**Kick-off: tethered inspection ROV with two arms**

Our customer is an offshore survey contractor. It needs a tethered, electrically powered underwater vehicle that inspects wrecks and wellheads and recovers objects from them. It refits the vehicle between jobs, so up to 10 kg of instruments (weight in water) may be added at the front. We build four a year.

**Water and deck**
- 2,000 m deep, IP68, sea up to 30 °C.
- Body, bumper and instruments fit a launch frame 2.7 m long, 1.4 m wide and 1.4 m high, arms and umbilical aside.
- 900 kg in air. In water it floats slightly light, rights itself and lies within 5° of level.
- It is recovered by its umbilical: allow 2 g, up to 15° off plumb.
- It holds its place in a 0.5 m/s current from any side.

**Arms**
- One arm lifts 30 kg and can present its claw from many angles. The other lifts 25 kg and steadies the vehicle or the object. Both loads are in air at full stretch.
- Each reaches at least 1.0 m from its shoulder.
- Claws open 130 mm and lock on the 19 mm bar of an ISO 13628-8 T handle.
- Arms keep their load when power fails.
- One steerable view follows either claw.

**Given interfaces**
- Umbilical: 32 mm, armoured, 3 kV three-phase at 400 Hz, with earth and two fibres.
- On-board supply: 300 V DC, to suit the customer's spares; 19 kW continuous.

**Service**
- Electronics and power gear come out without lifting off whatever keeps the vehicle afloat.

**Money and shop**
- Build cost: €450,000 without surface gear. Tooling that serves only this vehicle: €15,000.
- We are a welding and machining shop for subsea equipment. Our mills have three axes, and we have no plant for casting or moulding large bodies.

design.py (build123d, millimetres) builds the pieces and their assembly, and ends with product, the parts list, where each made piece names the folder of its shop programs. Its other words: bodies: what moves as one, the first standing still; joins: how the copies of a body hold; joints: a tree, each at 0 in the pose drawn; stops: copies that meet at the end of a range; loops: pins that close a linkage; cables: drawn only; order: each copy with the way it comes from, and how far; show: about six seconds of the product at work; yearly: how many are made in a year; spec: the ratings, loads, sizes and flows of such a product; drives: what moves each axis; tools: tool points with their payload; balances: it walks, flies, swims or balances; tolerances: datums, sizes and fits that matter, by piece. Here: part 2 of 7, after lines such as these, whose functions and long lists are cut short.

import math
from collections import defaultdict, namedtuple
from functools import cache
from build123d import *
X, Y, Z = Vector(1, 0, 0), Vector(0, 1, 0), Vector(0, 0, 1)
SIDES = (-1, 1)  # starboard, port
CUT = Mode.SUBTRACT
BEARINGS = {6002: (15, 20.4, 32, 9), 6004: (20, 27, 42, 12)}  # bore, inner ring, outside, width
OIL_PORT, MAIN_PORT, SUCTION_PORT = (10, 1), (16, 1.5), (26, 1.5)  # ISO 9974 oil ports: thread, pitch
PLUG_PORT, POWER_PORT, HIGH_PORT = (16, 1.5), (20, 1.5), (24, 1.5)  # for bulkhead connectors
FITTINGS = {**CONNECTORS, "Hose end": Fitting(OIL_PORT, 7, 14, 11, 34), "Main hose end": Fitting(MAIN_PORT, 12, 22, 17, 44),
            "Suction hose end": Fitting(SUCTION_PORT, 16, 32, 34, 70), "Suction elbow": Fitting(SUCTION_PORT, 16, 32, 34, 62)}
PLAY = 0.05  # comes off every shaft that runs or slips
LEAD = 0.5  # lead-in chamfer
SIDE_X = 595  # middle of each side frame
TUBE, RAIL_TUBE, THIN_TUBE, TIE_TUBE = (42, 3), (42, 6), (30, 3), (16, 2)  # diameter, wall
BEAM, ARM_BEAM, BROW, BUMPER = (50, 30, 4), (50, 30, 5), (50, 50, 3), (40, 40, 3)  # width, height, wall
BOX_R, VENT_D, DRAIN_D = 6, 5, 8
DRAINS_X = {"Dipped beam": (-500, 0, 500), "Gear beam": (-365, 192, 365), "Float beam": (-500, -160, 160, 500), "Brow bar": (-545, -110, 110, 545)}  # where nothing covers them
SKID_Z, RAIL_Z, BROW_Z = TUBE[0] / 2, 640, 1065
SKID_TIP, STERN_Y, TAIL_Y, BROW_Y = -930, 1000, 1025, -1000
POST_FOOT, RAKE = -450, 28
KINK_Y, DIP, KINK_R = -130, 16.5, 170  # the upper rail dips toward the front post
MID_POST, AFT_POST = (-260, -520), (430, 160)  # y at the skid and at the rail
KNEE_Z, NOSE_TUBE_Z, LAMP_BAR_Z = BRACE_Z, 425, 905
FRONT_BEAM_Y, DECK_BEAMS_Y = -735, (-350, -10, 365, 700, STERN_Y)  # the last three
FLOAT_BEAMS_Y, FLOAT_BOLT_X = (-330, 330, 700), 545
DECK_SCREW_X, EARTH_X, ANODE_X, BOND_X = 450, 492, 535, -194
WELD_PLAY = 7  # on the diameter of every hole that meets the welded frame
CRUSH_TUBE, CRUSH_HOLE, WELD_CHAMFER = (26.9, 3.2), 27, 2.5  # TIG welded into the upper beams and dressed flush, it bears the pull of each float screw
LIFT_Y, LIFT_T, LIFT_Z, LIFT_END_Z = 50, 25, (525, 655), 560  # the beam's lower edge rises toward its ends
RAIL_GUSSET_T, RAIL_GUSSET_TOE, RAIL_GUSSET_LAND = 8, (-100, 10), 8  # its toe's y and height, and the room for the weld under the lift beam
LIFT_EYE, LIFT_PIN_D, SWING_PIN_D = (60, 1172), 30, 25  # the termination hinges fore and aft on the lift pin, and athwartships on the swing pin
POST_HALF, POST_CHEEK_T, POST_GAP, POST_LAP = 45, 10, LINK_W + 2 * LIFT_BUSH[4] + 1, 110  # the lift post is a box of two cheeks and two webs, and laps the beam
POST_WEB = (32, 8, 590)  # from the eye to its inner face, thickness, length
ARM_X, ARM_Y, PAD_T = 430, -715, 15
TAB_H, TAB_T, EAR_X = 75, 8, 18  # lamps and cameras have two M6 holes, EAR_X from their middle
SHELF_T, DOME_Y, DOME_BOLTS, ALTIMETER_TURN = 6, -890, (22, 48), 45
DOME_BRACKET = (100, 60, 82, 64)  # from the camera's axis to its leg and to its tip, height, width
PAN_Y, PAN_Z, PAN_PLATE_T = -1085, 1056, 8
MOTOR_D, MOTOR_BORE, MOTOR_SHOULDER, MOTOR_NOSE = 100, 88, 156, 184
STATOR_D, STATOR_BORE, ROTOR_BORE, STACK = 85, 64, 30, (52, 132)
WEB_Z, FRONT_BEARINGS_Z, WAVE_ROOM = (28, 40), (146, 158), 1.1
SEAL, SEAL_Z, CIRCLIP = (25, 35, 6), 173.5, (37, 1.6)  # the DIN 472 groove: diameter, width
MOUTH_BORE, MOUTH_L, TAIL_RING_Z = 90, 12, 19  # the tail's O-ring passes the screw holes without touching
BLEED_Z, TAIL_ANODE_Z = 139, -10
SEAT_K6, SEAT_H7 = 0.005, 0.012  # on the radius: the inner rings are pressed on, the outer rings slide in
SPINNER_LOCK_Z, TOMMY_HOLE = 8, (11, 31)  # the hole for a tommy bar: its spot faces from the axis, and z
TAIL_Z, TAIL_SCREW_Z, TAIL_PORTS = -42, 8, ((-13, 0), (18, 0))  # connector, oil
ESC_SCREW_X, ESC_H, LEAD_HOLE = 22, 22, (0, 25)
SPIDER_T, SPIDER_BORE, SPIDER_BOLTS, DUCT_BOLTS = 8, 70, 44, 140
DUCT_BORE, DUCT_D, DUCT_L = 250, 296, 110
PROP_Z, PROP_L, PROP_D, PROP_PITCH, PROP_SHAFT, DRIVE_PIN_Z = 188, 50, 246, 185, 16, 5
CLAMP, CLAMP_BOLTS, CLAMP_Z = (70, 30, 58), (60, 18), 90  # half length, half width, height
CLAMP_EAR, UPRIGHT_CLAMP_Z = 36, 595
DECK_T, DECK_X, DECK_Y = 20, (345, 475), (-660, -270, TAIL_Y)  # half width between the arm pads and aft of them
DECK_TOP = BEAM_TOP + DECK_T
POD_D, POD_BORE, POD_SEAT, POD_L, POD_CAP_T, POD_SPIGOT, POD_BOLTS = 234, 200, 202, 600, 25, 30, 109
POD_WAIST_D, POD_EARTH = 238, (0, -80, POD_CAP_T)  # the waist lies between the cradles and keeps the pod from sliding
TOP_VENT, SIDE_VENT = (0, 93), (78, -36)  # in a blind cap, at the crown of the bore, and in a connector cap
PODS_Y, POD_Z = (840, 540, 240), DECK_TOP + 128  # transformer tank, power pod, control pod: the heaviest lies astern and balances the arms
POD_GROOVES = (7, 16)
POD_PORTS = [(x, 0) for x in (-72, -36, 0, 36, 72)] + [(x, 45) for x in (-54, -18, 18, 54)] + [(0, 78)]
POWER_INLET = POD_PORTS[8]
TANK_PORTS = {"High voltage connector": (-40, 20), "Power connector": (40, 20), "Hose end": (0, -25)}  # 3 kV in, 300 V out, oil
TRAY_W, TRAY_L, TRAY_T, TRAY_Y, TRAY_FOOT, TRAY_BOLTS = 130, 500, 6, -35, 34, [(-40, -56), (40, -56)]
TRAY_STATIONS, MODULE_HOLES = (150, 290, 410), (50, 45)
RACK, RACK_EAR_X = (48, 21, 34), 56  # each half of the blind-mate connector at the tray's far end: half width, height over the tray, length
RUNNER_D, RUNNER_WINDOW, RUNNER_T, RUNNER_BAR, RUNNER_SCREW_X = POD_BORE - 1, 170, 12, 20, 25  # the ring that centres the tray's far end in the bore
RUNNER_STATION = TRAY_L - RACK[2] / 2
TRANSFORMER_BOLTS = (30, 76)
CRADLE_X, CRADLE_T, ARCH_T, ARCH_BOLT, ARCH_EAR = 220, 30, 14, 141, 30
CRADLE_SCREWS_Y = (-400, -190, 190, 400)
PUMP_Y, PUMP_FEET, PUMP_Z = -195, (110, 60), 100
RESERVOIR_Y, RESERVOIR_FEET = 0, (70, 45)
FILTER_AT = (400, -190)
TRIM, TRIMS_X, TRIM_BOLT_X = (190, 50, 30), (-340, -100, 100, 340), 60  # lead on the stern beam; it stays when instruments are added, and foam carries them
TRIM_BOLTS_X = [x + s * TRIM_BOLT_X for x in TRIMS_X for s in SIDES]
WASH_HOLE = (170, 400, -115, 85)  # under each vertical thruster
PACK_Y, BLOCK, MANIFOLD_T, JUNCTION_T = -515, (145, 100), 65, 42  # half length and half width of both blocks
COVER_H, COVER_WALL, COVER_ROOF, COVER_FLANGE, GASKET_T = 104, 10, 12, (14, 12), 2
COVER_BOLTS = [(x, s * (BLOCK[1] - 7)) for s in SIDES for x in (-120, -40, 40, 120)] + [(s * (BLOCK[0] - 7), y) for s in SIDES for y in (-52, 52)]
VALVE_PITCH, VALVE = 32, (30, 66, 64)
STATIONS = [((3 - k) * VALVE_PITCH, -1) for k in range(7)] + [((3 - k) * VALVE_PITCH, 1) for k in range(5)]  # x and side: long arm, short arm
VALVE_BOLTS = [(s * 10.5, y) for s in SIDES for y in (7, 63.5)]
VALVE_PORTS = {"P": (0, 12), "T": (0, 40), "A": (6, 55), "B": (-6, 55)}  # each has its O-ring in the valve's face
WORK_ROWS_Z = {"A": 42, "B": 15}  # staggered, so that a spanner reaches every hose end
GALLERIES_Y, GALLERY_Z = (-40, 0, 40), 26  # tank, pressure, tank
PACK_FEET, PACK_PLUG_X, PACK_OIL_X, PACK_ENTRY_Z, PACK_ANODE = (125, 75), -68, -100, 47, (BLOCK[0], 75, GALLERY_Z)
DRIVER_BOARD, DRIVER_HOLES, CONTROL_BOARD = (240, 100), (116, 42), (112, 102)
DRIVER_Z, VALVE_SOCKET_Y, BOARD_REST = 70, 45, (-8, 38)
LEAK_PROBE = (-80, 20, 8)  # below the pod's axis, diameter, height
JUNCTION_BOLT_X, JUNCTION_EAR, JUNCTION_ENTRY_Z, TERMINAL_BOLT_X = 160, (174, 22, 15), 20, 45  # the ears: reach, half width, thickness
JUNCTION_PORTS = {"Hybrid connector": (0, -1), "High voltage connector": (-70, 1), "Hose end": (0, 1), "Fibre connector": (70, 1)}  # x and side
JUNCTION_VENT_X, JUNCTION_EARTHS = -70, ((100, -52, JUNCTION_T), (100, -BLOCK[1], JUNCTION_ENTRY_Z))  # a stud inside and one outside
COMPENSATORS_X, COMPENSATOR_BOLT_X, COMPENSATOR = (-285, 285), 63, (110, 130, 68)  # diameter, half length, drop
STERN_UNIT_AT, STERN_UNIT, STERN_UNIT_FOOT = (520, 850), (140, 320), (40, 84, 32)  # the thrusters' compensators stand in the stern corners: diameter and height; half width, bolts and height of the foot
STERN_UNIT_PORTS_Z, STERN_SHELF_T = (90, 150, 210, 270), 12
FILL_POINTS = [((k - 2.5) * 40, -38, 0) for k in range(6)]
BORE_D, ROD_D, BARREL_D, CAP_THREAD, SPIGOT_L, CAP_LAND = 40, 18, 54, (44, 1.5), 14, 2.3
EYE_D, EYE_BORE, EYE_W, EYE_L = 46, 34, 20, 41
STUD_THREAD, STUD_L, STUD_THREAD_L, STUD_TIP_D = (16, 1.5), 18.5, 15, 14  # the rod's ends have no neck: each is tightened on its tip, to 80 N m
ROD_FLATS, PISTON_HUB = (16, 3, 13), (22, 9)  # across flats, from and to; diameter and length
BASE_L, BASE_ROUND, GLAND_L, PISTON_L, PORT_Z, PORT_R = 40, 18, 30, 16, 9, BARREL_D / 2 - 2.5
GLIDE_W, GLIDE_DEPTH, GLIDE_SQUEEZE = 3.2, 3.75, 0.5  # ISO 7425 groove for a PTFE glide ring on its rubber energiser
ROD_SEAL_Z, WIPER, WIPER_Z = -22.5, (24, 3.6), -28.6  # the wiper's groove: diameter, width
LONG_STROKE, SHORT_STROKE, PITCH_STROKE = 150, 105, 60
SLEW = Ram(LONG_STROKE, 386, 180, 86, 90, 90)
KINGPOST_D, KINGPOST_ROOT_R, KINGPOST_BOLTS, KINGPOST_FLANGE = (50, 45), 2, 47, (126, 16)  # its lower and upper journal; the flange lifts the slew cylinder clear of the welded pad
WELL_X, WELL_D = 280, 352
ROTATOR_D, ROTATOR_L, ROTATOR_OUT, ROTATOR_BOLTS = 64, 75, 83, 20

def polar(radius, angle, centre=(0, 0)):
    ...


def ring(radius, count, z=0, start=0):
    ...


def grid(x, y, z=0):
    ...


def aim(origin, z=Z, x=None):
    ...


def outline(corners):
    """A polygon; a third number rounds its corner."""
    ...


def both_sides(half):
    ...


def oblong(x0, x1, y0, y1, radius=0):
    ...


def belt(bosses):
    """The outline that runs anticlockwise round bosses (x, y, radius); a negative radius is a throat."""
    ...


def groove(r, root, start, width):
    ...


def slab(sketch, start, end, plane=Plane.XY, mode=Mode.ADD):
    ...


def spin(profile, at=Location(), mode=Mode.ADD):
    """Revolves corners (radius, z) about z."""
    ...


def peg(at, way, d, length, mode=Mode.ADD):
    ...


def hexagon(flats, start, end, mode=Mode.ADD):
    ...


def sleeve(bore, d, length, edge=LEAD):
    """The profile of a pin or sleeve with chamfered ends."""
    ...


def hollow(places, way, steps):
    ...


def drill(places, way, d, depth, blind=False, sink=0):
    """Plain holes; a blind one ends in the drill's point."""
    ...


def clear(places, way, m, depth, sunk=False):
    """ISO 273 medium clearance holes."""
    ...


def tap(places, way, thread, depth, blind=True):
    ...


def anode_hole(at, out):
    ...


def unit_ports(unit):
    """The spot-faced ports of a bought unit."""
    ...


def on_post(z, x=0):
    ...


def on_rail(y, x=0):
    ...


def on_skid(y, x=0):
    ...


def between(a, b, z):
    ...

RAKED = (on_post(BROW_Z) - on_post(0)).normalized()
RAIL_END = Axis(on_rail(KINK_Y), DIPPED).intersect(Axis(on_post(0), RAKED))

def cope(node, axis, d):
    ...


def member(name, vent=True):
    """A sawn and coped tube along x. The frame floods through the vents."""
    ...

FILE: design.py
def upper_beam(name):
    """It floods, vents and drains by holes through both walls."""
    with BuildPart() as beam:
        add(member(name, vent=False))
        for face in SIDES:
            drill([(SIDE_X + s * FLOAT_BOLT_X, 0, face * BEAM[1] / 2) for s in SIDES], Z * -face, CRUSH_HOLE, BEAM[1], sink=CRUSH_HOLE + 2 * WELD_CHAMFER)
        drill([(SIDE_X + x, 0, BEAM[1] / 2) for x in DRAINS_X[name]], -Z, DRAIN_D, BEAM[1])
    return beam.part


@cache
def make_float_beam():
    return upper_beam("Float beam")


@cache
def make_dipped_beam():
    return upper_beam("Dipped beam")


@cache
def make_gear_beam():
    hangers = [s * JUNCTION_BOLT_X for s in SIDES] + [x + s * COMPENSATOR_BOLT_X for x in COMPENSATORS_X for s in SIDES]
    with BuildPart() as beam:
        add(upper_beam("Gear beam"))
        tap([(SIDE_X + x, 0, -BEAM[1] / 2) for x in hangers], Z, 8, BEAM[1], blind=False)
        tap([(SIDE_X + BOND_X, 0, -BEAM[1] / 2)], Z, 6, BEAM[1], blind=False)
    return beam.part


def rail_path():
    """The straights before and after the bend."""
    tangent = KINK_R * math.tan(math.radians(DIP / 2))
    return TAIL_Y - KINK_Y - tangent, (RAIL_END - on_rail(KINK_Y)).length - tangent - 10


@cache
def make_upper_rail():
    first, second = rail_path()
    with BuildPart() as rail:
        with BuildLine(Plane.YZ) as path:
            Line((0, 0), (-first, 0))
            bend = CenterArc((-first, -KINK_R), KINK_R, 90, DIP)
            PolarLine(bend @ 1, second, 180 + DIP)
        with BuildSketch(Plane.XZ):
            Circle(RAIL_TUBE[0] / 2)
            Circle(RAIL_TUBE[0] / 2 - RAIL_TUBE[1], mode=CUT)
        sweep(path=path.line)
        cope(RAIL_END - on_rail(TAIL_Y), RAKED, TUBE[0])
    return rail.part


@cache
def make_brow_cap():
    with BuildPart() as cap:
        slab(oblong(-24, 24, -24, 24, BOX_R), 0, 3)
    return cap.part


@cache
def make_gusset():
    """Fills the foot of the bay between the front post and the mid post."""
    foot, head, r, top = on_skid(MID_POST[0]), on_rail(MID_POST[1]), TUBE[0] / 2, 125
    lean = (head - foot).normalized()
    front = [(on_post(z).Y + r / RAKED.Z - POST_FOOT, z) for z in (top, 2 * r)]
    back = [(between(foot, head, z).Y - r / lean.Z - POST_FOOT, z) for z in (2 * r, top)]
    with BuildPart() as gusset:
        slab(outline(front + back), -2, 2)
    return gusset.part


@cache
def make_rail_gusset():
    """Lies under the upper rail. It takes the lift beam's end, and leads its load and its twist along the rail and into the aft post."""
    foot, head, r, (toe, toe_h) = on_skid(AFT_POST[0]), on_rail(AFT_POST[1]), TUBE[0] / 2, RAIL_GUSSET_TOE
    lean, top, low = (head - foot).normalized(), RAIL_Z - r, LIFT_END_Z - RAIL_GUSSET_LAND
    back = [(between(foot, head, z).Y - r / lean.Z, z) for z in (low, top)]
    with BuildPart() as gusset:
        slab(outline([(y - LIFT_Y, z - RAIL_Z) for y, z in ((toe, top), (toe, top - toe_h), (LIFT_Y - LIFT_T, low), *back)]), -RAIL_GUSSET_T / 2, RAIL_GUSSET_T / 2)
    return gusset.part


@cache
def make_lift_beam():
    """Carries the lift post and both vertical thrusters. Each end is welded all round to rail and gusset, with a throat of 5; y = 0 at the rails"""
    low, high, end = (z - RAIL_Z for z in (*LIFT_Z, LIFT_END_Z))
    butt, ear = SIDE_X - RAIL_GUSSET_T / 2, SIDE_X - 12
    with BuildPart() as beam:
        slab(outline(both_sides([(380, low, 30), (butt, end), (butt, 0), (ear, 0), (ear, high)])), 0, LIFT_T)
        drill([(s * SIDE_X, 0, 0) for s in SIDES], Z, TUBE[0], LIFT_T)
        clear([(s * WELL_X + x, UPRIGHT_CLAMP_Z - RAIL_Z + y, 0) for s in SIDES for x, y, _ in grid(*CLAMP_BOLTS)], Z, 8, LIFT_T)
    return beam.part


@cache
def make_lift_post():
    """One cheek of the post, which straddles the lift beam; origin at the eye."""
    beam, top, half = LIFT_Y - LIFT_EYE[0], LIFT_Z[1] - LIFT_EYE[1], POST_HALF - 5
    with BuildPart() as cheek:
        slab(belt([(-half, top - POST_LAP + 5, 5), (half, top - POST_LAP + 5, 5), (half, -20, 5), (0, 0, 34), (-half, -20, 5)]), 0, POST_CHEEK_T)
        slab(oblong(beam - LIFT_T / 2 - 0.2, beam + LIFT_T / 2 + 0.2, top - POST_LAP - 5, top), 0, POST_CHEEK_T, mode=CUT)
        for z, way in ((0, Z), (POST_CHEEK_T, -Z)):
            drill([(0, 0, z)], way, LIFT_PIN_D, POST_CHEEK_T, sink=LIFT_PIN_D + 2 * LEAD)
    return cheek.part


@cache
def make_post_web():
    """Closes the post between its cheeks, and leaves both ends open to the sea. Its top edge is a rest that keeps the termination off the float."""
    with BuildPart() as web:
        slab(oblong(-POST_GAP / 2, POST_GAP / 2, -POST_WEB[2], 0), 0, POST_WEB[1])
    return web.part


@cache
def make_arm_pad():
    """Origin under the slew axis."""
    with BuildPart() as pad:
        slab(outline(both_sides([(70, -67, 35), (70, 70, 30), (30, 140, 30), (30, SLEW.far + 30, 15)])), 0, PAD_T)
        tap(ring(KINGPOST_BOLTS, 4, start=45), Z, 12, PAD_T, blind=False)
        drill([(0, SLEW.far, 0)], Z, 25, PAD_T)
    return pad.part


@cache
def make_thruster_pad():
    with BuildPart() as pad:
        slab(oblong(-CLAMP[0], CLAMP[0], -CLAMP[1] - 5, CLAMP[1] + 5, 8), 0, PAD_T)
        clear(grid(*CLAMP_BOLTS), Z, 8, PAD_T)
    return pad.part


@cache
def make_lamp_tab():
    with BuildPart() as tab:
        slab(outline(both_sides([(12, 0), (12, TAB_H - 28, 8), (28, TAB_H - 12, 8), (28, TAB_H + 12, 8)])), -TAB_T / 2, TAB_T / 2)
        clear([(s * EAR_X, TAB_H, TAB_T / 2) for s in SIDES], -Z, 6, TAB_T)
    return tab.part


@cache
def make_nose_shelf():
    """Origin under the dome camera."""
    root = on_post(NOSE_TUBE_Z).Y - DOME_Y + 5
    with BuildPart() as shelf:
        slab(outline(both_sides([(DOME_BRACKET[3] / 2 + 8, DOME_BRACKET[0] - 16, 8), (80, root, 5)])), 0, SHELF_T)
    return shelf.part


@cache
def make_dome_bracket():
    """Stands on the nose shelf, with the dome camera on it and the altimeter under it."""
    leg, tip, high, wide = DOME_BRACKET
    with BuildPart() as bracket:
        angle_plate(leg + tip, high, wide, SHELF_T)
        clear([(leg + y, x, 0) for x, y, _ in grid(*DOME_BOLTS)], Z, 6, SHELF_T)
        clear([(leg + x, y, 0) for x, y, _ in ring(EAR_X, 2, start=90 - ALTIMETER_TURN)], Z, 6, SHELF_T, sunk=True)
    return bracket.part


@cache
def make_pan_plate():
    root = BROW_Y - BROW[0] / 2 - PAN_Y
    with BuildPart() as plate:
        slab(belt([(0, 0, 36), (50, root - 2, 2), (-50, root - 2, 2)]), 0, PAN_PLATE_T)
        clear(ring(ROTATOR_BOLTS, 4, start=45), Z, 6, PAN_PLATE_T)
    return plate.part


@cache
def make_fill_panel():
    with BuildPart() as panel:
        slab(outline(both_sides([(125, -65, 10), (125, 0)])), 0, SHELF_T)
        tap(FILL_POINTS, Z, OIL_PORT, SHELF_T, blind=False)
    return panel.part


# ---------------------------------------------------------------- Thruster
NOSE_BEARING_TOP, REAR_BEARING_Z = FRONT_BEARINGS_Z[1] + BEARINGS[6004][3], WEB_Z[1] - BEARINGS[6002][3]
THRUSTER_HOUSING = [
    (MOUTH_BORE / 2 + LEAD, 0), (MOTOR_D / 2, 0), (MOTOR_D / 2, MOTOR_SHOULDER), (SPIDER_BORE / 2 - 0.2, MOTOR_SHOULDER), (SPIDER_BORE / 2 - 0.2, MOTOR_SHOULDER + SPIDER_T), (28, MOTOR_NOSE),
    (SEAL[1] / 2 + LEAD, MOTOR_NOSE), (SEAL[1] / 2, MOTOR_NOSE - 1), *groove(SEAL[1] / 2, CIRCLIP[0] / 2, SEAL_Z + SEAL[2] + CIRCLIP[1], -CIRCLIP[1]), (SEAL[1] / 2, SEAL_Z),
    (14, SEAL_Z), (14, NOSE_BEARING_TOP + 1), (18, NOSE_BEARING_TOP + 1), (18, NOSE_BEARING_TOP),
    (21 + SEAT_H7, NOSE_BEARING_TOP), (21 + SEAT_H7, FRONT_BEARINGS_Z[0] + LEAD), (21 + LEAD, FRONT_BEARINGS_Z[0]), (40, FRONT_BEARINGS_Z[0]), (40, STACK[1]),
    ((STATOR_D + PLAY) / 2, STACK[1]), ((STATOR_D + PLAY) / 2, WEB_Z[1]), (MOTOR_BORE / 2, WEB_Z[1]), (MOTOR_BORE / 2, MOUTH_L + 3.5), (MOUTH_BORE / 2, MOUTH_L), (MOUTH_BORE / 2, 1)]
SPIGOT_R, MOUTH_R = (MOTOR_BORE - PLAY) / 2, (MOUTH_BORE - PLAY) / 2
THRUSTER_TAIL = [
    (0, TAIL_Z), (MOTOR_D / 2, TAIL_Z, 22), (MOTOR_D / 2, 0), (MOUTH_R, 0), (MOUTH_R, MOUTH_L), (SPIGOT_R, MOUTH_L + 1), *groove(SPIGOT_R, 41.6, TAIL_RING_Z, 4.15),
    (SPIGOT_R, WEB_Z[0] - 1), (SPIGOT_R - 1, WEB_Z[0]), (32, WEB_Z[0]), (32, TAIL_Z + 12), (0, TAIL_Z + 12)]
BEARING_WEB = [(12.5, WEB_Z[0]), (SPIGOT_R, WEB_Z[0]), (SPIGOT_R, WEB_Z[1] - 0.3), (SPIGOT_R - 0.3, WEB_Z[1]), (16 + LEAD, WEB_Z[1]),
               (16 + SEAT_H7, WEB_Z[1] - LEAD), (16 + SEAT_H7, REAR_BEARING_Z - WAVE_ROOM), (12.5, REAR_BEARING_Z - WAVE_ROOM)]
PROP_NUT_Z = PROP_Z + PROP_L
THRUSTER_SHAFT = [  # the spinner clamps propeller, seal sleeve and both inner rings against the collar
    (0, 30), (7, 30), (7.5 + SEAT_K6, 30.5), (7.5 + SEAT_K6, WEB_Z[1]), (9.5, WEB_Z[1]), (9.5, STACK[0] - 2), (14, STACK[0] - 2), ((ROTOR_BORE - PLAY) / 2, STACK[0] - 1), ((ROTOR_BORE - PLAY) / 2, STACK[1]),
    (17, STACK[1]), (17, STACK[1] + 6), (12.5, STACK[1] + 6), (12.5, FRONT_BEARINGS_Z[0]), (10 + SEAT_K6, FRONT_BEARINGS_Z[0]), (10 + SEAT_K6, NOSE_BEARING_TOP - 1),
    (10 - PLAY / 2, NOSE_BEARING_TOP), (10 - PLAY / 2, PROP_Z - 2), (9.5, PROP_Z - 0.5), ((PROP_SHAFT - PLAY) / 2, PROP_Z - 0.5),
    ((PROP_SHAFT - PLAY) / 2, PROP_NUT_Z - 4.15), (4.7, PROP_NUT_Z - 4.15), (4.7, PROP_NUT_Z), (6, PROP_NUT_Z), (6, PROP_NUT_Z + 15), (5, PROP_NUT_Z + 16), (0, PROP_NUT_Z + 16)]
BLADE, PROP_HUB_R = ((18, 34, 8), (50, 34, 7), (85, 31, 5), (PROP_D / 2 + 1, 28, 3)), 24  # sections: radius, length along the shaft, thickness
DUCT = [(DUCT_BORE / 2 + 7, 0), (DUCT_D / 2, 0, 2), (DUCT_D / 2, 35), (DUCT_BORE / 2 + 8, DUCT_L), (DUCT_BORE / 2 + 2, DUCT_L), (DUCT_BORE / 2, 75), (DUCT_BORE / 2, 16, 40)]
SPINNER = [(0, 0), (24, 0), (24, 12), (10, 40, 8), (0, 40)]


@cache
def make_thruster_housing():
    with BuildPart() as housing:
        spin(THRUSTER_HOUSING)
        tap(ring(SPIDER_BOLTS, 4, MOTOR_SHOULDER, 45), -Z, 5, 10)
        for x, y, z in ring(MOTOR_D / 2, 3, TAIL_SCREW_Z, 30):
            clear([(x, y, z)], (-x, -y, 0), 5, 8, sunk=True)
        drill([(0, MOTOR_D / 2, BLEED_Z)], -Y, 12, 1)
        tap([(0, MOTOR_D / 2 - 1, BLEED_Z)], -Y, 6, 10, blind=False)
    return housing.part


@cache
def make_thruster_tail():
    with BuildPart() as tail:
        spin(THRUSTER_TAIL)
        for port, thread in zip(TAIL_PORTS, (PLUG_PORT, OIL_PORT)):
            tap([(*port, TAIL_Z)], Z, thread, 12, blind=False)
        for x, y, z in ring(MOUTH_BORE / 2, 3, TAIL_SCREW_Z, 30):
            tap([(x, y, z)], (-x, -y, 0), 5, 9)
        drill([(0, -MOTOR_D / 2, TAIL_ANODE_Z)], Y, 17, 1)
        anode_hole((0, 1 - MOTOR_D / 2, TAIL_ANODE_Z), -Y)
    return tail.part


@cache
def make_bearing_web():
    with BuildPart() as web:
        spin(BEARING_WEB)
        tap([(s * ESC_SCREW_X, 0, WEB_Z[0]) for s in SIDES], Z, 4, 12, blind=False)
        drill([(*LEAD_HOLE, WEB_Z[0])], Z, 12, 12)
    return web.part


@cache
def make_thruster_shaft():
    with BuildPart() as shaft:
        spin(THRUSTER_SHAFT)
        drill([(0, -PROP_SHAFT / 2, PROP_Z + DRIVE_PIN_Z)], Y, 5, PROP_SHAFT)
    return shaft.part


@cache
def make_thruster_stator():
    with BuildPart() as stator:
        spin(sleeve(STATOR_BORE, STATOR_D, STACK[1] - STACK[0]), Pos(0, 0, STACK[0]))
        spin(sleeve(STATOR_BORE + 2, STATOR_D - 7, STACK[1] - STACK[0] + 14, 2), Pos(0, 0, STACK[0] - 7))
    return stator.part


@cache
def make_thruster_rotor():
    with BuildPart() as rotor:
        spin(sleeve(ROTOR_BORE, STATOR_BORE - 1.6, STACK[1] - STACK[0]), Pos(0, 0, STACK[0]))
    return rotor.part


@cache
def make_thruster_drive():
    with BuildPart() as module:
        slab(oblong(-27, 27, -16, 16, 6), 0, ESC_H)
        clear([(s * ESC_SCREW_X, 0, 0) for s in SIDES], Z, 4, ESC_H)
    return module.part


@cache
def make_shaft_seal():
    r, outer, width = SEAL[0] / 2, SEAL[1] / 2, SEAL[2]
    with BuildPart() as seal:
        spin([(outer, 0), (outer, width), (r + 1.5, width), (r, 2), (r + 1.5, 0.5), (r + 2.5, 0.5), (r + 2.5, width - 2), (outer - 1.5, width - 2), (outer - 1.5, 0)])
    return seal.part


@cache
def make_seal_sleeve():
    return turned(sleeve(BEARINGS[6004][0], SEAL[0], PROP_Z - NOSE_BEARING_TOP, 0.8))


@cache
def make_duct_spider():
    with BuildPart() as spider:
        with BuildSketch() as web:
            Circle(MOTOR_D / 2 + 2)
            with PolarLocations(DUCT_BOLTS / 2, 4, 45):
                SlotCenterToCenter(DUCT_BOLTS, 16)
            fillet([v for v in web.vertices() if Vector(v).length < MOTOR_D], 8)
            Circle(SPIDER_BORE / 2, mode=CUT)
        extrude(amount=SPIDER_T)
        clear(ring(SPIDER_BOLTS, 4, 0, 45) + ring(DUCT_BOLTS, 4, 0, 45), Z, 5, SPIDER_T)
    return spider.part


@cache
def make_duct():
    with BuildPart() as duct:
        spin(DUCT)
        tap(ring(DUCT_BOLTS, 4, 0, 45), Z, 5, 19)
    return duct.part


def blade_chord(radius, length):
    """From the middle of a section to its edge, at the pitch angle."""
    return Vector(math.pi * radius * length / PROP_PITCH, length / 2)


def blade_plane(radius):
    return Plane((radius, 0, PROP_L / 2), x_dir=Y, z_dir=X)


def blade_section(radius, length, thickness):
    half = blade_chord(radius, length)
    belly = Z.cross(half).normalized() * thickness / 2
    with BuildSketch(blade_plane(radius)) as section:
        with BuildLine():
            ThreePointArc(Y - half, belly, Y + half)
            Line(half + Y, half - Y)
            ThreePointArc(half - Y, -belly, -half - Y)
            Line(-half - Y, Y - half)
        make_face()
    return section.sketch


def drive_slot(mode=CUT):
    slab(oblong(-2.6, 2.6, -19, 19, 1), 0, DRIVE_PIN_Z + 3, mode=mode)


@cache
def propeller_casting():
    with BuildPart() as blade:
        loft([blade_section(*row) for row in BLADE])
        peg((0, 0, 0), Z, PROP_D, PROP_L, Mode.INTERSECT)
    with BuildPart() as casting:
        spin([(0, 0), (PROP_HUB_R, 0), (PROP_HUB_R, PROP_L), (0, PROP_L)], Rot(0, 0, 60))
        with PolarLocations(0, 3):
            add(blade.part)
        fillet([e for e in casting.edges().filter_by(GeomType.BSPLINE) if Z.cross(e @ 0.5).length < PROP_HUB_R + 0.1 and e.length > 10], 2)
        drive_slot()
    return casting.part


@cache
def make_propeller():
    with BuildPart() as propeller:
        add(propeller_casting())
        drill([(0, 0, 0)], Z, PROP_SHAFT, PROP_L)
    return propeller.part


@cache
def make_spinner():
    with BuildPart() as spinner:
        spin(SPINNER)
        tap([(0, 0, 0)], Z, 12, 18)
        tap([(24, 0, SPINNER_LOCK_Z)], -X, 5, 21, blind=False)
        for s in SIDES:
            peg((0, s * TOMMY_HOLE[0], TOMMY_HOLE[1]), Y * s, 8, 10, CUT)
        drill([(0, -20, TOMMY_HOLE[1])], Y, 4.5, 40)
    return spinner.part


def clamp_bolts(y):
    return [(x, y, z) for x, z, _ in grid(*CLAMP_BOLTS)]


@cache
def make_saddle():
    """The thruster's foot; saddle and cap stand 2 apart, so that the screws squeeze the housing."""
    half, wide, high = CLAMP
    with BuildPart() as saddle:
        slab(outline(both_sides([(half, 1), (half, high, 3)])), -wide, wide)
        peg((0, 0, -wide), Z, MOTOR_D, 2 * wide, CUT)
        tap(clamp_bolts(high), -Y, 8, 17)
        tap(clamp_bolts(1), Y, 8, 20)
    return saddle.part


@cache
def make_saddle_cap():
    half, wide, high = CLAMP
    with BuildPart() as cap:
        slab(outline(both_sides([(half, 1), (half, CLAMP_EAR, 3), (46, CLAMP_EAR, 10.5), (24, high, 10)])), -wide, wide)
        peg((0, 0, -wide), Z, MOTOR_D, 2 * wide, CUT)
        clear(clamp_bolts(CLAMP_EAR), -Y, 8, CLAMP_EAR)
    return cap.part


# ---------------------------------------------------------------- Deck, pods and hydraulic supply
def deck_screws():
    """The countersunk screws that come up through the deck, by what they hold."""
    return {
        "cradles": [(s * CRADLE_X, PODS_Y[1] + y, 0) for s in SIDES for y in CRADLE_SCREWS_Y],
        "pump": [(x, PUMP_Y + y, 0) for x, y, _ in grid(*PUMP_FEET)],
        "reservoir": [(x, RESERVOIR_Y + y, 0) for x, y, _ in grid(*RESERVOIR_FEET)],
        "valve pack": [(y, PACK_Y + x, 0) for x, y, _ in grid(*PACK_FEET)],
        "filters": [(s * FILTER_AT[0] + t * EAR_X, FILTER_AT[1], 0) for s in SIDES for t in SIDES]}


@cache
def make_deck():
    drains = [(x, y, 0) for x in (-390, -300, -120, 0, 120, 300, 390) for y in (170, 280, 450, 540, 630)] + [(x, y, 0) for x in (-120, 0, 120) for y in (790, 900)]
    with BuildPart() as deck:
        slab(outline(both_sides([(DECK_X[0] - 60, DECK_Y[0], 30), (DECK_X[0], DECK_Y[1], 20), (DECK_X[1], DECK_Y[1], 20), (DECK_X[1], DECK_Y[2], 20)])), 0, DECK_T)
        for s in SIDES:
            slab(oblong(*sorted((s * WASH_HOLE[0], s * WASH_HOLE[1])), *WASH_HOLE[2:], 60), 0, DECK_T, mode=CUT)
        drill(drains, Z, 60, DECK_T)
        clear([p for group in deck_screws().values() for p in group], Z, 8, DECK_T, sunk=True)
        drill([(s * DECK_SCREW_X, y, 0) for s in SIDES for y in DECK_BEAMS_Y[1:]], Z, 6 + WELD_PLAY, DECK_T)  # it also shrinks in cold water
        drill([(x, STERN_Y, 0) for x in TRIM_BOLTS_X], Z, 8 + WELD_PLAY, DECK_T)
    return deck.part


@cache
def make_cradle():
    """x runs along the vehicle, y up from the pods' axes."""
    seats, half = [y - PODS_Y[1] for y in PODS_Y], PODS_Y[0] - PODS_Y[1] + 152
    with BuildPart() as cradle:
        slab(oblong(-half, half, DECK_TOP - POD_Z, -1), 0, CRADLE_T)
        drill([(x, 0, 0) for x in seats], Z, POD_D, CRADLE_T)
        tap([(x + s * ARCH_BOLT, -1, CRADLE_T / 2) for x in seats for s in SIDES], -Y, 6, 22)
        tap([(x, DECK_TOP - POD_Z, CRADLE_T / 2) for x in CRADLE_SCREWS_Y], Y, 8, 23)
    return cradle.part


@cache
def make_pod_arch():
    with BuildPart() as arch:
        with BuildSketch() as band:
            Circle(POD_D / 2 + ARCH_T)
            Rectangle(2 * ARCH_BOLT + 16, 2 * ARCH_EAR)
            fillet([v for v in band.vertices() if abs(v.X) < ARCH_BOLT and abs(v.Y) > 1], 4.5)
            Circle(POD_D / 2, mode=CUT)
            split(bisect_by=Plane.XZ, keep=Keep.BOTTOM)
        extrude(amount=CRADLE_T)
        clear([(s * ARCH_BOLT, 0, CRADLE_T / 2) for s in SIDES], Y, 6, ARCH_EAR)
    return arch.part


POD_NECK_L = (POD_L + CRADLE_T) / 2 - CRADLE_X + 0.5
POD_MOUTH = [(POD_BORE / 2, POD_SPIGOT + 2), (POD_SEAT / 2, POD_SPIGOT + 1), (POD_SEAT / 2, 3), (POD_SEAT / 2 + 1.2, 0), (POD_D / 2 - 1, 0), (POD_D / 2, 1),
             (POD_D / 2, POD_NECK_L), (POD_WAIST_D / 2, POD_NECK_L)]
POD_TUBE = POD_MOUTH + [(r, POD_L - z) for r, z in reversed(POD_MOUTH)]
POD_PLUG_R = POD_SEAT / 2 - PLAY
POD_CAP = [(0, POD_CAP_T), (POD_D / 2 - 2, POD_CAP_T), (POD_D / 2, POD_CAP_T - 2), (POD_D / 2, 0), (POD_PLUG_R, 0),
           *[p for z in POD_GROOVES for p in ((POD_PLUG_R, -z), (POD_SEAT / 2 - 2.8, -z), (POD_SEAT / 2 - 2.8, -z - 4.15), (POD_PLUG_R, -z - 4.15))],
           (POD_PLUG_R, 1 - POD_SPIGOT), (POD_PLUG_R - 1, -POD_SPIGOT), (0, -POD_SPIGOT)]


@cache
def make_pod_tube():
    with BuildPart() as tube:
        spin(POD_TUBE)
        tap(ring(POD_BOLTS, 4, 0, 45), Z, 6, 17)
        tap(ring(POD_BOLTS, 4, POD_L, 45), -Z, 6, 17)
    return tube.part


def port(places, way, thread, depth, blind=False):
    """A threaded port whose core runs on as the passage."""
    tap(places, way, thread, min(thread[0], 16), blind=False)
    drill(places, way, thread[0] - thread[1], depth, blind)


def pod_cap(ports=(), bolts=(), m=6, vent=None):
    with BuildPart() as cap:
        spin(POD_CAP)
        clear(ring(POD_BOLTS, 4, 0, 45), Z, 6, POD_CAP_T)
        tap(ring(POD_BOLTS, 2), Z, 8, POD_CAP_T, blind=False)  # two screws in these jack the cap off the tube
        tap([POD_EARTH], -Z, 6, 15)
        for p, thread in ports:
            port([(*p, POD_CAP_T)], -Z, thread, POD_CAP_T + POD_SPIGOT)
        if bolts:
            tap([(x, y, -POD_SPIGOT) for x, y, *_ in bolts], Z, m, 9 + m)
        if vent:
            tap([(*vent, POD_CAP_T)], -Z, OIL_PORT, 10)
            drill([(*vent, POD_CAP_T)], -Z, 5, POD_CAP_T + POD_SPIGOT)
    return cap.part


@cache
def make_blind_cap():
    return pod_cap(vent=TOP_VENT)


@cache
def make_connector_cap():
    return pod_cap([(p, PLUG_PORT) for p in POD_PORTS], TRAY_BOLTS, vent=SIDE_VENT)

@cache
def make_power_cap():
    return pod_cap([(p, POWER_PORT if p == POWER_INLET else PLUG_PORT) for p in POD_PORTS], TRAY_BOLTS)


@cache
def make_tank_cap():
    return pod_cap([(p, FITTINGS[name].thread) for name, p in TANK_PORTS.items()], grid(*TRANSFORMER_BOLTS), 8)


def angle_plate(long, high, wide, t):
    """A strip with one square bend of inside radius 1.5 t: legs along x and z from the outer corner."""
    slab(outline([(0, 0, 2.5 * t), (long, 0), (long, t), (t, t, 1.5 * t), (t, high), (0, high)]), -wide / 2, wide / 2, Plane.XZ)


@cache
def make_pod_tray():
    """The modules sit on z = 0; the foot is screwed to the cap."""
    with BuildPart() as tray:
        angle_plate(TRAY_L, TRAY_FOOT, TRAY_W, TRAY_T)
        tap([(station + x, y, 0) for station in TRAY_STATIONS for y, x, _ in grid(*MODULE_HOLES)], Z, 3, TRAY_T, blind=False)
        tap([(TRAY_L - RACK[2] / 2, s * RACK_EAR_X, 0) for s in SIDES], Z, 3, TRAY_T, blind=False)
        tap([(RUNNER_STATION, s * RUNNER_SCREW_X, 0) for s in SIDES], Z, 4, TRAY_T, blind=False)
        clear([(0, x, TRAY_Y - y) for x, y in TRAY_BOLTS], X, 6, TRAY_T)
    return tray.part


RUNNER_SCREWS = [(s * RUNNER_SCREW_X, TRAY_Y - TRAY_T - RUNNER_BAR, RUNNER_T / 2) for s in SIDES]


@cache
def make_tray_runner():
    """Enters the bore first and carries the tray's far end, so that the rack plug meets its funnel within 0.5. Leak water passes under it."""
    with BuildPart() as runner:
        with BuildSketch() as disc:
            Circle(RUNNER_D / 2)
            Circle(RUNNER_WINDOW / 2, mode=CUT)
            add(oblong(-RUNNER_D, RUNNER_D, -RUNNER_D, TRAY_Y - TRAY_T))
            Circle(RUNNER_D / 2, mode=Mode.INTERSECT)
            fillet([v for v in disc.vertices() if v.Y < -1 and Vector(v).length < RUNNER_WINDOW / 2 + 1], 6)
            add(oblong(-RUNNER_SCREW_X - 12, RUNNER_SCREW_X + 12, -RUNNER_D, RUNNER_SCREWS[0][1], 6), mode=CUT)
        extrude(amount=RUNNER_T)
        clear(RUNNER_SCREWS, Y, 4, RUNNER_BAR)
    return runner.part


def rack_nose(play=0):
    return oblong(6 - RACK[0] - play, RACK[0] - 6 + play, TRAY_Y + 4 - play, TRAY_Y + RACK[1] - 5 + play, 3 + play)


@cache
def make_rack_socket():
    """On the far cap's inner face; its funnel takes the plug as the tray slides home."""
    half, high, long = RACK
    with BuildPart() as socket:
        slab(oblong(-half, half, TRAY_Y - 2, TRAY_Y + high, 2), -long, 0)
        slab(oblong(-half, half, TRAY_BOLTS[0][1] - 8, TRAY_Y + 2, 2), -TRAY_T, 0)
        slab(rack_nose(0.3), -long, 12 - long, mode=CUT)
        loft([Plane.XY.offset(-long) * rack_nose(2.5), Plane.XY.offset(3 - long) * rack_nose(0.3)], mode=CUT)
        clear([(*p, 0) for p in TRAY_BOLTS], -Z, 6, TRAY_T)
    return socket.part


@cache
def make_rack_plug():
    """z = 0 at the tray's far end."""
    half, high, long = RACK
    with BuildPart() as plug:
        slab(oblong(-half, half, TRAY_Y, TRAY_Y + high), 0, long)
        slab(oblong(-RACK_EAR_X - 6, RACK_EAR_X + 6, TRAY_Y, TRAY_Y + 4), 0, long)
        slab(rack_nose(), -16, 0)
        clear([(s * RACK_EAR_X, TRAY_Y, long / 2) for s in SIDES], Y, 3, 4)
    return plug.part


def pod_module(wide, long, high):
    with BuildPart() as module:
        slab(oblong(-56, 56, -51, 51, 4), 0, 4)
        slab(oblong(-wide / 2, wide / 2, -long / 2, long / 2, 3), 4, high)
        clear(grid(*MODULE_HOLES), Z, 3, 4)
    return module.part


@cache
def make_fuse_block():
    with BuildPart() as block:
        add(pod_module(90, 96, 60))
        with Locations((0, 0, 60)), GridLocations(11, 0, 8, 1):
            Box(9, 44, 24)
    return block.part


@cache
def make_converter():
    return pod_module(88, 100, 62)


@cache
def make_multiplexer():
    return pod_module(90, 96, 40)


@cache
def make_heading_sensor():
    return pod_module(58, 58, 36)


@cache
def make_leak_probe():
    with BuildPart() as probe:
        spin(sleeve(0, *LEAK_PROBE[1:]))
    return probe.part


def bare_board(size, holes):
    with BuildPart() as board:
        slab(oblong(-size[0] / 2, size[0] / 2, -size[1] / 2, size[1] / 2), 0, 1.6)
        drill(grid(*holes), Z, 3.2, 1.6)
    return board.part


@cache
def make_control_board():
    return bare_board(CONTROL_BOARD, MODULE_HOLES)


@cache
def make_valve_board():
    return bare_board(DRIVER_BOARD, DRIVER_HOLES)


@cache
def make_standoff(m, length):
    with BuildPart() as standoff:
        hexagon(5.5, 0, length)
        peg((0, 0, 0), -Z, m, 6)
        tap([(0, 0, length)], -Z, m, 7.5, blind=False)
    return standoff.part


@cache
def make_transformer():
    with BuildPart() as transformer:
        peg((0, 0, 0), Z, POD_BORE - 6, 10)
        slab(oblong(-80, 80, -55, 55, 12), 0, 520)
        slab(oblong(-65, 65, -30, 30, 12), 0, 45, mode=CUT)  # terminal room
        clear(grid(*TRANSFORMER_BOLTS), Z, 8, 10)
    return transformer.part


@cache
def make_depth_sensor():
    with BuildPart() as sensor:
        peg((0, 0, -12), Z, PLUG_PORT[0], 12)
        hexagon(21, 0, 10)
        peg((0, 0, 0), Z, 19, 30)
    return sensor.part


def footed(name, profile, feet):
    """A round unit lying along x on a foot with four M8 holes."""
    with BuildPart() as unit:
        spin(profile, aim((0, 0, PUMP_Z), X, Z))
        slab(oblong(-feet[0] - 15, feet[0] + 15, -feet[1] - 12, feet[1] + 12, 10), 0, 24)
        slab(oblong(-feet[0], feet[0], -35, 35), 24, 50)
        tap(grid(*feet), Z, 8, 20, blind=False)
        unit_ports(name)
    return unit.part


@cache
def make_pump_unit():
    """Oil-filled motor, coupling housing and piston pump."""
    return footed("Pump unit", [(0, -230), (88, -230, 15), (88, -200), (84, -200), (84, 110), (90, 110), (90, 130), (60, 150), (60, 185), (48, 185), (48, 270, 8), (0, 270)], PUMP_FEET)


@cache
def make_reservoir():
    return footed("Reservoir", [(0, -140), (85, -140, 10), (85, -115), (78, -115), (78, 115), (85, 115), (85, 140, 10), (0, 140)], RESERVOIR_FEET)


@cache
def make_oil_filter():
    with BuildPart() as unit:
        slab(oblong(-35, 35, -35, 35, 8), 0, 50)
        spin([(0, 50), (29, 50), (29, 160, 15), (0, 160)])
        tap(ears(), Z, 8, 20, blind=False)
        unit_ports("Oil filter")
    return unit.part


def ears(z=0, x=EAR_X):
    return [(s * x, 0, z) for s in SIDES]


@cache
def make_compensator():
    """Spring-loaded rolling diaphragm in a can; it hangs by two ears, which are bolted from below."""
    d, half, drop = COMPENSATOR
    end = [(0, half), (d / 2, half, 5), (d / 2, half - 20), (d / 2 - 5, half - 20)]
    with BuildPart() as unit:
        spin(end + [(r, -z, *rest) for r, z, *rest in reversed(end)], aim((0, 0, -drop), Y, -Z))
        slab(oblong(-36, 36, -20, 20, 4), -45, 0)
        slab(oblong(-COMPENSATOR_BOLT_X - 11, COMPENSATOR_BOLT_X + 11, -20, 20, 8), -JUNCTION_EAR[2], 0)
        clear(ears(0, COMPENSATOR_BOLT_X), -Z, 8, JUNCTION_EAR[2])
        unit_ports("Compensator")
    return unit.part


def stern_unit_bolts(z=0):
    return [(0, s * STERN_UNIT_FOOT[1], z) for s in SIDES]


@cache
def make_stern_compensator():
    """An upright can on a foot, with a strip of ports up its front and the level rod in its lid."""
    (d, high), (half, bolts, foot) = STERN_UNIT, STERN_UNIT_FOOT
    with BuildPart() as unit:
        spin([(0, 0), (half, 0), (half, foot), (d / 2, foot, 4), *groove(d / 2, d / 2 - 6, foot + 25, high - foot - 50), (d / 2, high, 6), (6, high), (6, high + 40), (0, high + 40)])
        slab(oblong(-half - 2, half + 2, -bolts - 14, bolts + 14, 12), 0, 14)
        slab(oblong(-14, 14, -d / 2, 0), foot + 25, high - 25)
        clear(stern_unit_bolts(), Z, 8, 14)
        unit_ports("Stern compensator")
    return unit.part


@cache
def make_stern_shelf():
    """Lies between the last two deck beams."""
    half = (STERN_Y - DECK_BEAMS_Y[3] - BEAM[0]) / 2
    with BuildPart() as shelf:
        slab(oblong(-STERN_UNIT_FOOT[0] - 4, STERN_UNIT_FOOT[0] + 4, -half, half, 2), 0, STERN_SHELF_T)
        tap(stern_unit_bolts(), Z, 8, STERN_SHELF_T, blind=False)
    return shelf.part


@cache
def make_trim_weight():
    with BuildPart() as weight:
        slab(oblong(-TRIM[0] / 2, TRIM[0] / 2, -TRIM[1] / 2, TRIM[1] / 2, 8), 0, TRIM[2])
        clear(ears(0, TRIM_BOLT_X), Z, 8, TRIM[2])
    return weight.part


@cache
def make_anode():
    with BuildPart() as anode:
        spin([(3.3, 0), (25, 0), (23, 28, 6), (10, 28), (10, 15), (3.3, 15)])
    return anode.part


@cache
def make_fill_coupling():
    with BuildPart() as coupling:
        spin([(0, -20), (4, -20), (4, -6), (5, -6), (5, 0), (7, 0), (7, 18), (5.5, 20), (7, 22), (6, 32), (0, 32)])
        hexagon(17, 0, 9)
    return coupling.part


def block_outline(inset=0, radius=8):
    return oblong(inset - BLOCK[0], BLOCK[0] - inset, inset - BLOCK[1], BLOCK[1] - inset, radius)


def work_ports(side):
    return [(x + s * VALVE_PORTS[line][0], s * BLOCK[1], z) for x, s in STATIONS if s == side for line, z in WORK_ROWS_Z.items()]


def valve_face(places, z):
    return [(x + s * u, s * v, z) for x, s in STATIONS for u, v in places]


def side_entry(x, side, z, top, thread):
    """A port in the side of a block that comes up under its cover."""
    drill([(x, side * (BLOCK[1] - 42), top)], -Z, thread[0] + 6, top - z + thread[0] / 2 + 1)
    port([(x, side * BLOCK[1], z)], Y * -side, thread, 40)


@cache
def make_manifold():
    half, wide = BLOCK
    with BuildPart() as manifold:
        slab(block_outline(), 0, MANIFOLD_T)
        tap([(*p, MANIFOLD_T) for p in COVER_BOLTS], -Z, 6, 12)
        for s in SIDES:
            port([(s * half, y, GALLERY_Z) for y in GALLERIES_Y], X * -s, MAIN_PORT, half)
            tap(work_ports(s), Y * -s, OIL_PORT, 9)
            drill(work_ports(s), Y * -s, 6, wide - VALVE_PORTS["A"][1] + 3, blind=True)
            slant = Vector(0, -s * VALVE_PORTS["P"][1], GALLERY_Z - MANIFOLD_T)
            drill([Vector(p) - slant * 0.1 for p in valve_face([VALVE_PORTS["P"]], MANIFOLD_T) if p[1] * s > 0], slant, 4, slant.length)
        for line, z in {"T": GALLERY_Z, **WORK_ROWS_Z}.items():
            drill(valve_face([VALVE_PORTS[line]], MANIFOLD_T), -Z, 5, MANIFOLD_T - z - 1)
        tap(valve_face(VALVE_BOLTS, MANIFOLD_T), -Z, 4, 8)
        tap(grid(*DRIVER_HOLES, MANIFOLD_T), -Z, 3, 7)
        tap(grid(*PACK_FEET), Z, 8, 20)
        anode_hole(PACK_ANODE, X)
        side_entry(PACK_PLUG_X, 1, PACK_ENTRY_Z, MANIFOLD_T, PLUG_PORT)
        side_entry(PACK_OIL_X, 1, PACK_ENTRY_Z, MANIFOLD_T, OIL_PORT)
    return manifold.part


@cache
def make_valve_stack():
    """A directional valve on its pilot-operated checks and relief valves."""
    wide, long, high = VALVE
    with BuildPart() as stack:
        slab(oblong(-wide / 2, wide / 2, 2, 2 + long, 2), 0, high)
        for z in (high / 4, 3 * high / 4):
            peg((0, 2 + long, z), Y, 24, 5)
        clear([(*p, 0) for p in VALVE_BOLTS], Z, 4, high)
        hollow([(*p, 0) for p in VALVE_PORTS.values()], Z, [(4, 0), (4, 1.1), (2.5, 1.1), (2.5, 8)])  # the 5 x 1.5 O-rings come with it and are not drawn
    return stack.part


@cache
def make_board_rest():
    with BuildPart() as rest:
        spin([(0, 0), (5, 0), (4, DRIVER_Z - VALVE[2]), (0, DRIVER_Z - VALVE[2])])
    return rest.part


@cache
def make_clear_cover():
    rim, thick = COVER_FLANGE
    with BuildPart() as cover:
        slab(block_outline(), 0, thick)
        slab(block_outline(rim, 21), thick, COVER_H)
        slab(block_outline(rim + COVER_WALL, 11), 0, COVER_H - COVER_ROOF, mode=CUT)
        tap([(0, 0, COVER_H)], -Z, OIL_PORT, COVER_ROOF, blind=False)
        clear([(*p, 0) for p in COVER_BOLTS], Z, 6, thick)
    return cover.part


@cache
def make_cover_gasket():
    with BuildPart() as gasket:
        slab(block_outline(), 0, GASKET_T)
        slab(block_outline(COVER_FLANGE[0] + COVER_WALL, 11), 0, GASKET_T, mode=CUT)
        clear([(*p, 0) for p in COVER_BOLTS], Z, 6, GASKET_T)
    return gasket.part


@cache
def make_junction_base():
    (half, wide), (reach, ear, thick), (inside, outside) = BLOCK, JUNCTION_EAR, JUNCTION_EARTHS
    with BuildPart() as base:
        slab(block_outline(), thick, JUNCTION_T)
        slab(outline(both_sides([(half, -wide, 8), (half, -ear, 9), (reach, -ear, 8), (reach, ear, 8), (half, ear, 9), (half, wide, 8)])), 0, thick)
        clear(ears(0, JUNCTION_BOLT_X), Z, 8, thick)
        tap([(*p, JUNCTION_T) for p in COVER_BOLTS], -Z, 6, 12)
        for name, (x, side) in JUNCTION_PORTS.items():
            side_entry(x, side, JUNCTION_ENTRY_Z, JUNCTION_T, FITTINGS[name].thread)
        side_entry(JUNCTION_VENT_X, -1, JUNCTION_ENTRY_Z, JUNCTION_T, OIL_PORT)
        tap(ears(JUNCTION_T, TERMINAL_BOLT_X), -Z, 4, 10)
        tap([inside], -Z, 6, 15)
        tap([outside], Y, 6, 15)
    return base.part


@cache
def make_terminal_block():
    with BuildPart() as block:
        slab(oblong(-85, 85, -18, 18, 3), 0, 22)
        with Locations((0, 0, 30)), GridLocations(30, 0, 5, 1):
            Box(3, 36, 16)
        clear(ears(0, TERMINAL_BOLT_X), Z, 4, 22)
    return block.part


# ---------------------------------------------------------------- Cylinders
def far_pin(ram, pivot=(0, 0)):
    return polar(ram.far, ram.far_angle, pivot)


def lever_pin(ram, pivot=(0, 0)):
    return polar(ram.lever, ram.lever_angle, pivot)


def barrel_length(stroke):
    return 2 * SPIGOT_L + PISTON_L + stroke


def rod_length(stroke):
    return stroke + SPIGOT_L + GLAND_L + 3


def flipped(profile, length=0):
    return [(r, length - z) for r, z in reversed(profile)]


STUD_R, CAP_R, CAP_STOP_R = STUD_THREAD[0] / 2, CAP_THREAD[0] / 2, BORE_D / 2 - 2.5
STUD = [(0, -STUD_L), (STUD_TIP_D / 2, -STUD_L), (STUD_TIP_D / 2, -STUD_THREAD_L), (STUD_R, 1 - STUD_THREAD_L), (STUD_R, 1.2)]  # the thread runs out ahead of the lead-in for the seals
CAP_THREAD_Z = CAP_LAND + 2.65  # a close land backs the O-ring, whose groove is the thread's relief
CAP_SPIGOT = [(BARREL_D / 2, 0), (CAP_R + 0.35, 0), (CAP_R + 0.35, CAP_LAND), (CAP_R - 1.2, CAP_LAND), (CAP_R - 1.2, CAP_THREAD_Z), (CAP_R, CAP_THREAD_Z),
              (CAP_R, SPIGOT_L - 1), (CAP_R - 1, SPIGOT_L), (CAP_STOP_R, SPIGOT_L), (CAP_STOP_R, SPIGOT_L - 1)]
CYLINDER_BASE = [(0, -BASE_L - BARREL_D / 2), (BARREL_D / 2, -BASE_L - BARREL_D / 2, BARREL_D / 2 - 1), *CAP_SPIGOT,
                 (PISTON_HUB[0] / 2 + 1, SPIGOT_L - 1), (PISTON_HUB[0] / 2 + 1, SPIGOT_L - PISTON_HUB[1] - 1), (0, SPIGOT_L - PISTON_HUB[1] - 1)]
ROD_R = ROD_D / 2
CYLINDER_GLAND = [(ROD_R + 1.5, -GLAND_L), (BARREL_D / 2 - 3, -GLAND_L), (BARREL_D / 2, 3 - GLAND_L), *CAP_SPIGOT, (ROD_R, SPIGOT_L - 1),  # the rod's guide is 32 long, and runs in oil
                  *groove(ROD_R, ROD_R + GLIDE_DEPTH, ROD_SEAL_Z + GLIDE_W, -GLIDE_W), *groove(ROD_R, WIPER[0] / 2, WIPER_Z + WIPER[1], -WIPER[1])[:3], (ROD_R + 1.5, WIPER_Z)]
PISTON_R = (BORE_D - PLAY) / 2
PISTON = [(0, -PISTON_HUB[1]), (PISTON_HUB[0] / 2 - 1, -PISTON_HUB[1]), (PISTON_HUB[0] / 2, 1 - PISTON_HUB[1]), (PISTON_HUB[0] / 2, 0), (PISTON_R - LEAD, 0), (PISTON_R, 1),
          *groove(PISTON_R, BORE_D / 2 - GLIDE_DEPTH, (PISTON_L - GLIDE_W) / 2, GLIDE_W), (PISTON_R, PISTON_L - 1), (PISTON_R - LEAD, PISTON_L), (0, PISTON_L)]
BARREL_THREAD_Z = (CAP_THREAD_Z + 0.45, SPIGOT_L + 0.5)


def barrel_profile(stroke):
    """A lead of 20 degrees takes the cap's O-ring in, and another the piston's seal."""
    start, end = BARREL_THREAD_Z
    mouth = [(BORE_D / 2, end + 4.5), (BORE_D / 2 + LEAD, end + 3), (CAP_R + 0.2, end + 3), (CAP_R + 0.2, end), (CAP_R, end), (CAP_R, start), (CAP_R + 0.4, start),
             (CAP_R + 0.4, 1.8), (CAP_R + 1.05, 0), (BARREL_D / 2, 0)]
    return mouth + flipped(mouth, barrel_length(stroke))


def rod_profile(stroke):
    end = [*STUD, ((ROD_D - PLAY) / 2, 2.9)]
    return end + flipped(end, rod_length(stroke))


def turned(profile):
    with BuildPart() as piece:
        spin(profile)
    return piece.part


def cap_port():
    drill([(0, BARREL_D / 2, -PORT_Z)], -Y, 15, BARREL_D / 2 - PORT_R)
    tap([(0, PORT_R, -PORT_Z)], -Y, OIL_PORT, 7.5)


@cache
def make_cylinder_base():
    """Eye and port are one piece, so that the port looks along the pin, which lies along y."""
    with BuildPart() as base:
        spin(CYLINDER_BASE)
        for s in SIDES:
            slab(oblong(-BARREL_D, BARREL_D, *sorted((s * EYE_W / 2, s * BARREL_D))), -BASE_L - BARREL_D, -BASE_ROUND, mode=CUT)
        drill([(0, EYE_W / 2, -BASE_L)], -Y, EYE_BORE, EYE_W, sink=EYE_BORE + 2 * LEAD)
        cap_port()
        drill([(0, PORT_R, -PORT_Z)], -Y, 4, PORT_R)
        drill([(0, 0, SPIGOT_L)], -Z, 6, SPIGOT_L + PORT_Z + 3, blind=True)
    return base.part


@cache
def make_cylinder_gland():
    """Its port is marked off in line with the base's while both are tight in their barrel, and the three stay a set."""
    with BuildPart() as gland:
        spin(CYLINDER_GLAND)
        cap_port()
        drill([(0, 14, SPIGOT_L)], -Z, 4, SPIGOT_L + PORT_Z, blind=True)
        drill(ears(-GLAND_L, 19), Z, 5, 5, blind=True)  # for a pin spanner
    return gland.part


@cache
def make_rod_wiper():
    d, wide = WIPER
    return turned([(ROD_R, -2), (ROD_R + 1.2, -1.6), (ROD_R + 1.4, 0.05), (d / 2, 0.05), (d / 2, wide - 0.05), (ROD_R + 0.5, wide - 0.05)])


@cache
def make_long_barrel():
    return turned(barrel_profile(LONG_STROKE))


@cache
def make_short_barrel():
    return turned(barrel_profile(SHORT_STROKE))


@cache
def make_pitch_barrel():
    return turned(barrel_profile(PITCH_STROKE))


def piston_rod(stroke):
    """Its spanner flats lie next to the piston, and never reach the rod seal."""
    flats, start, end = ROD_FLATS
    with BuildPart() as rod:
        spin(rod_profile(stroke))
        for s in SIDES:
            slab(oblong(*sorted((s * flats / 2, s * ROD_D)), start, end, 1), -ROD_D, ROD_D, Plane.YZ, CUT)
    return rod.part


@cache
def make_long_rod():
    return piston_rod(LONG_STROKE)


@cache
def make_short_rod():
    return piston_rod(SHORT_STROKE)


@cache
def make_pitch_rod():
    return piston_rod(PITCH_STROKE)


def stud_seat(at, way):
    """A tapped hole with a flat floor, on which the rod's tip bears."""
    tap([at], way, STUD_THREAD, STUD_THREAD_L + 1, blind=False)
    drill([at], way, STUD_THREAD[0] - STUD_THREAD[1], STUD_L)


@cache
def make_piston():
    with BuildPart() as piston:
        spin(PISTON)
        stud_seat((0, 0, PISTON_L), -Z)
        drill(ears(0, 14), Z, 4, 4, blind=True)  # for a pin spanner
    return piston.part


@cache
def make_cylinder_eye():
    """The pin lies along z, the shank along x."""
    with BuildPart() as eye:
        slab(belt([(0, 0, EYE_D / 2), (EYE_L - 2, -10, 2), (EYE_L - 2, 10, 2)]), -EYE_W / 2, EYE_W / 2)
        drill([(0, 0, EYE_W / 2)], -Z, EYE_BORE, EYE_W, sink=EYE_BORE + 2 * LEAD)
        stud_seat((EYE_L, 0, 0), -X)
    return eye.part
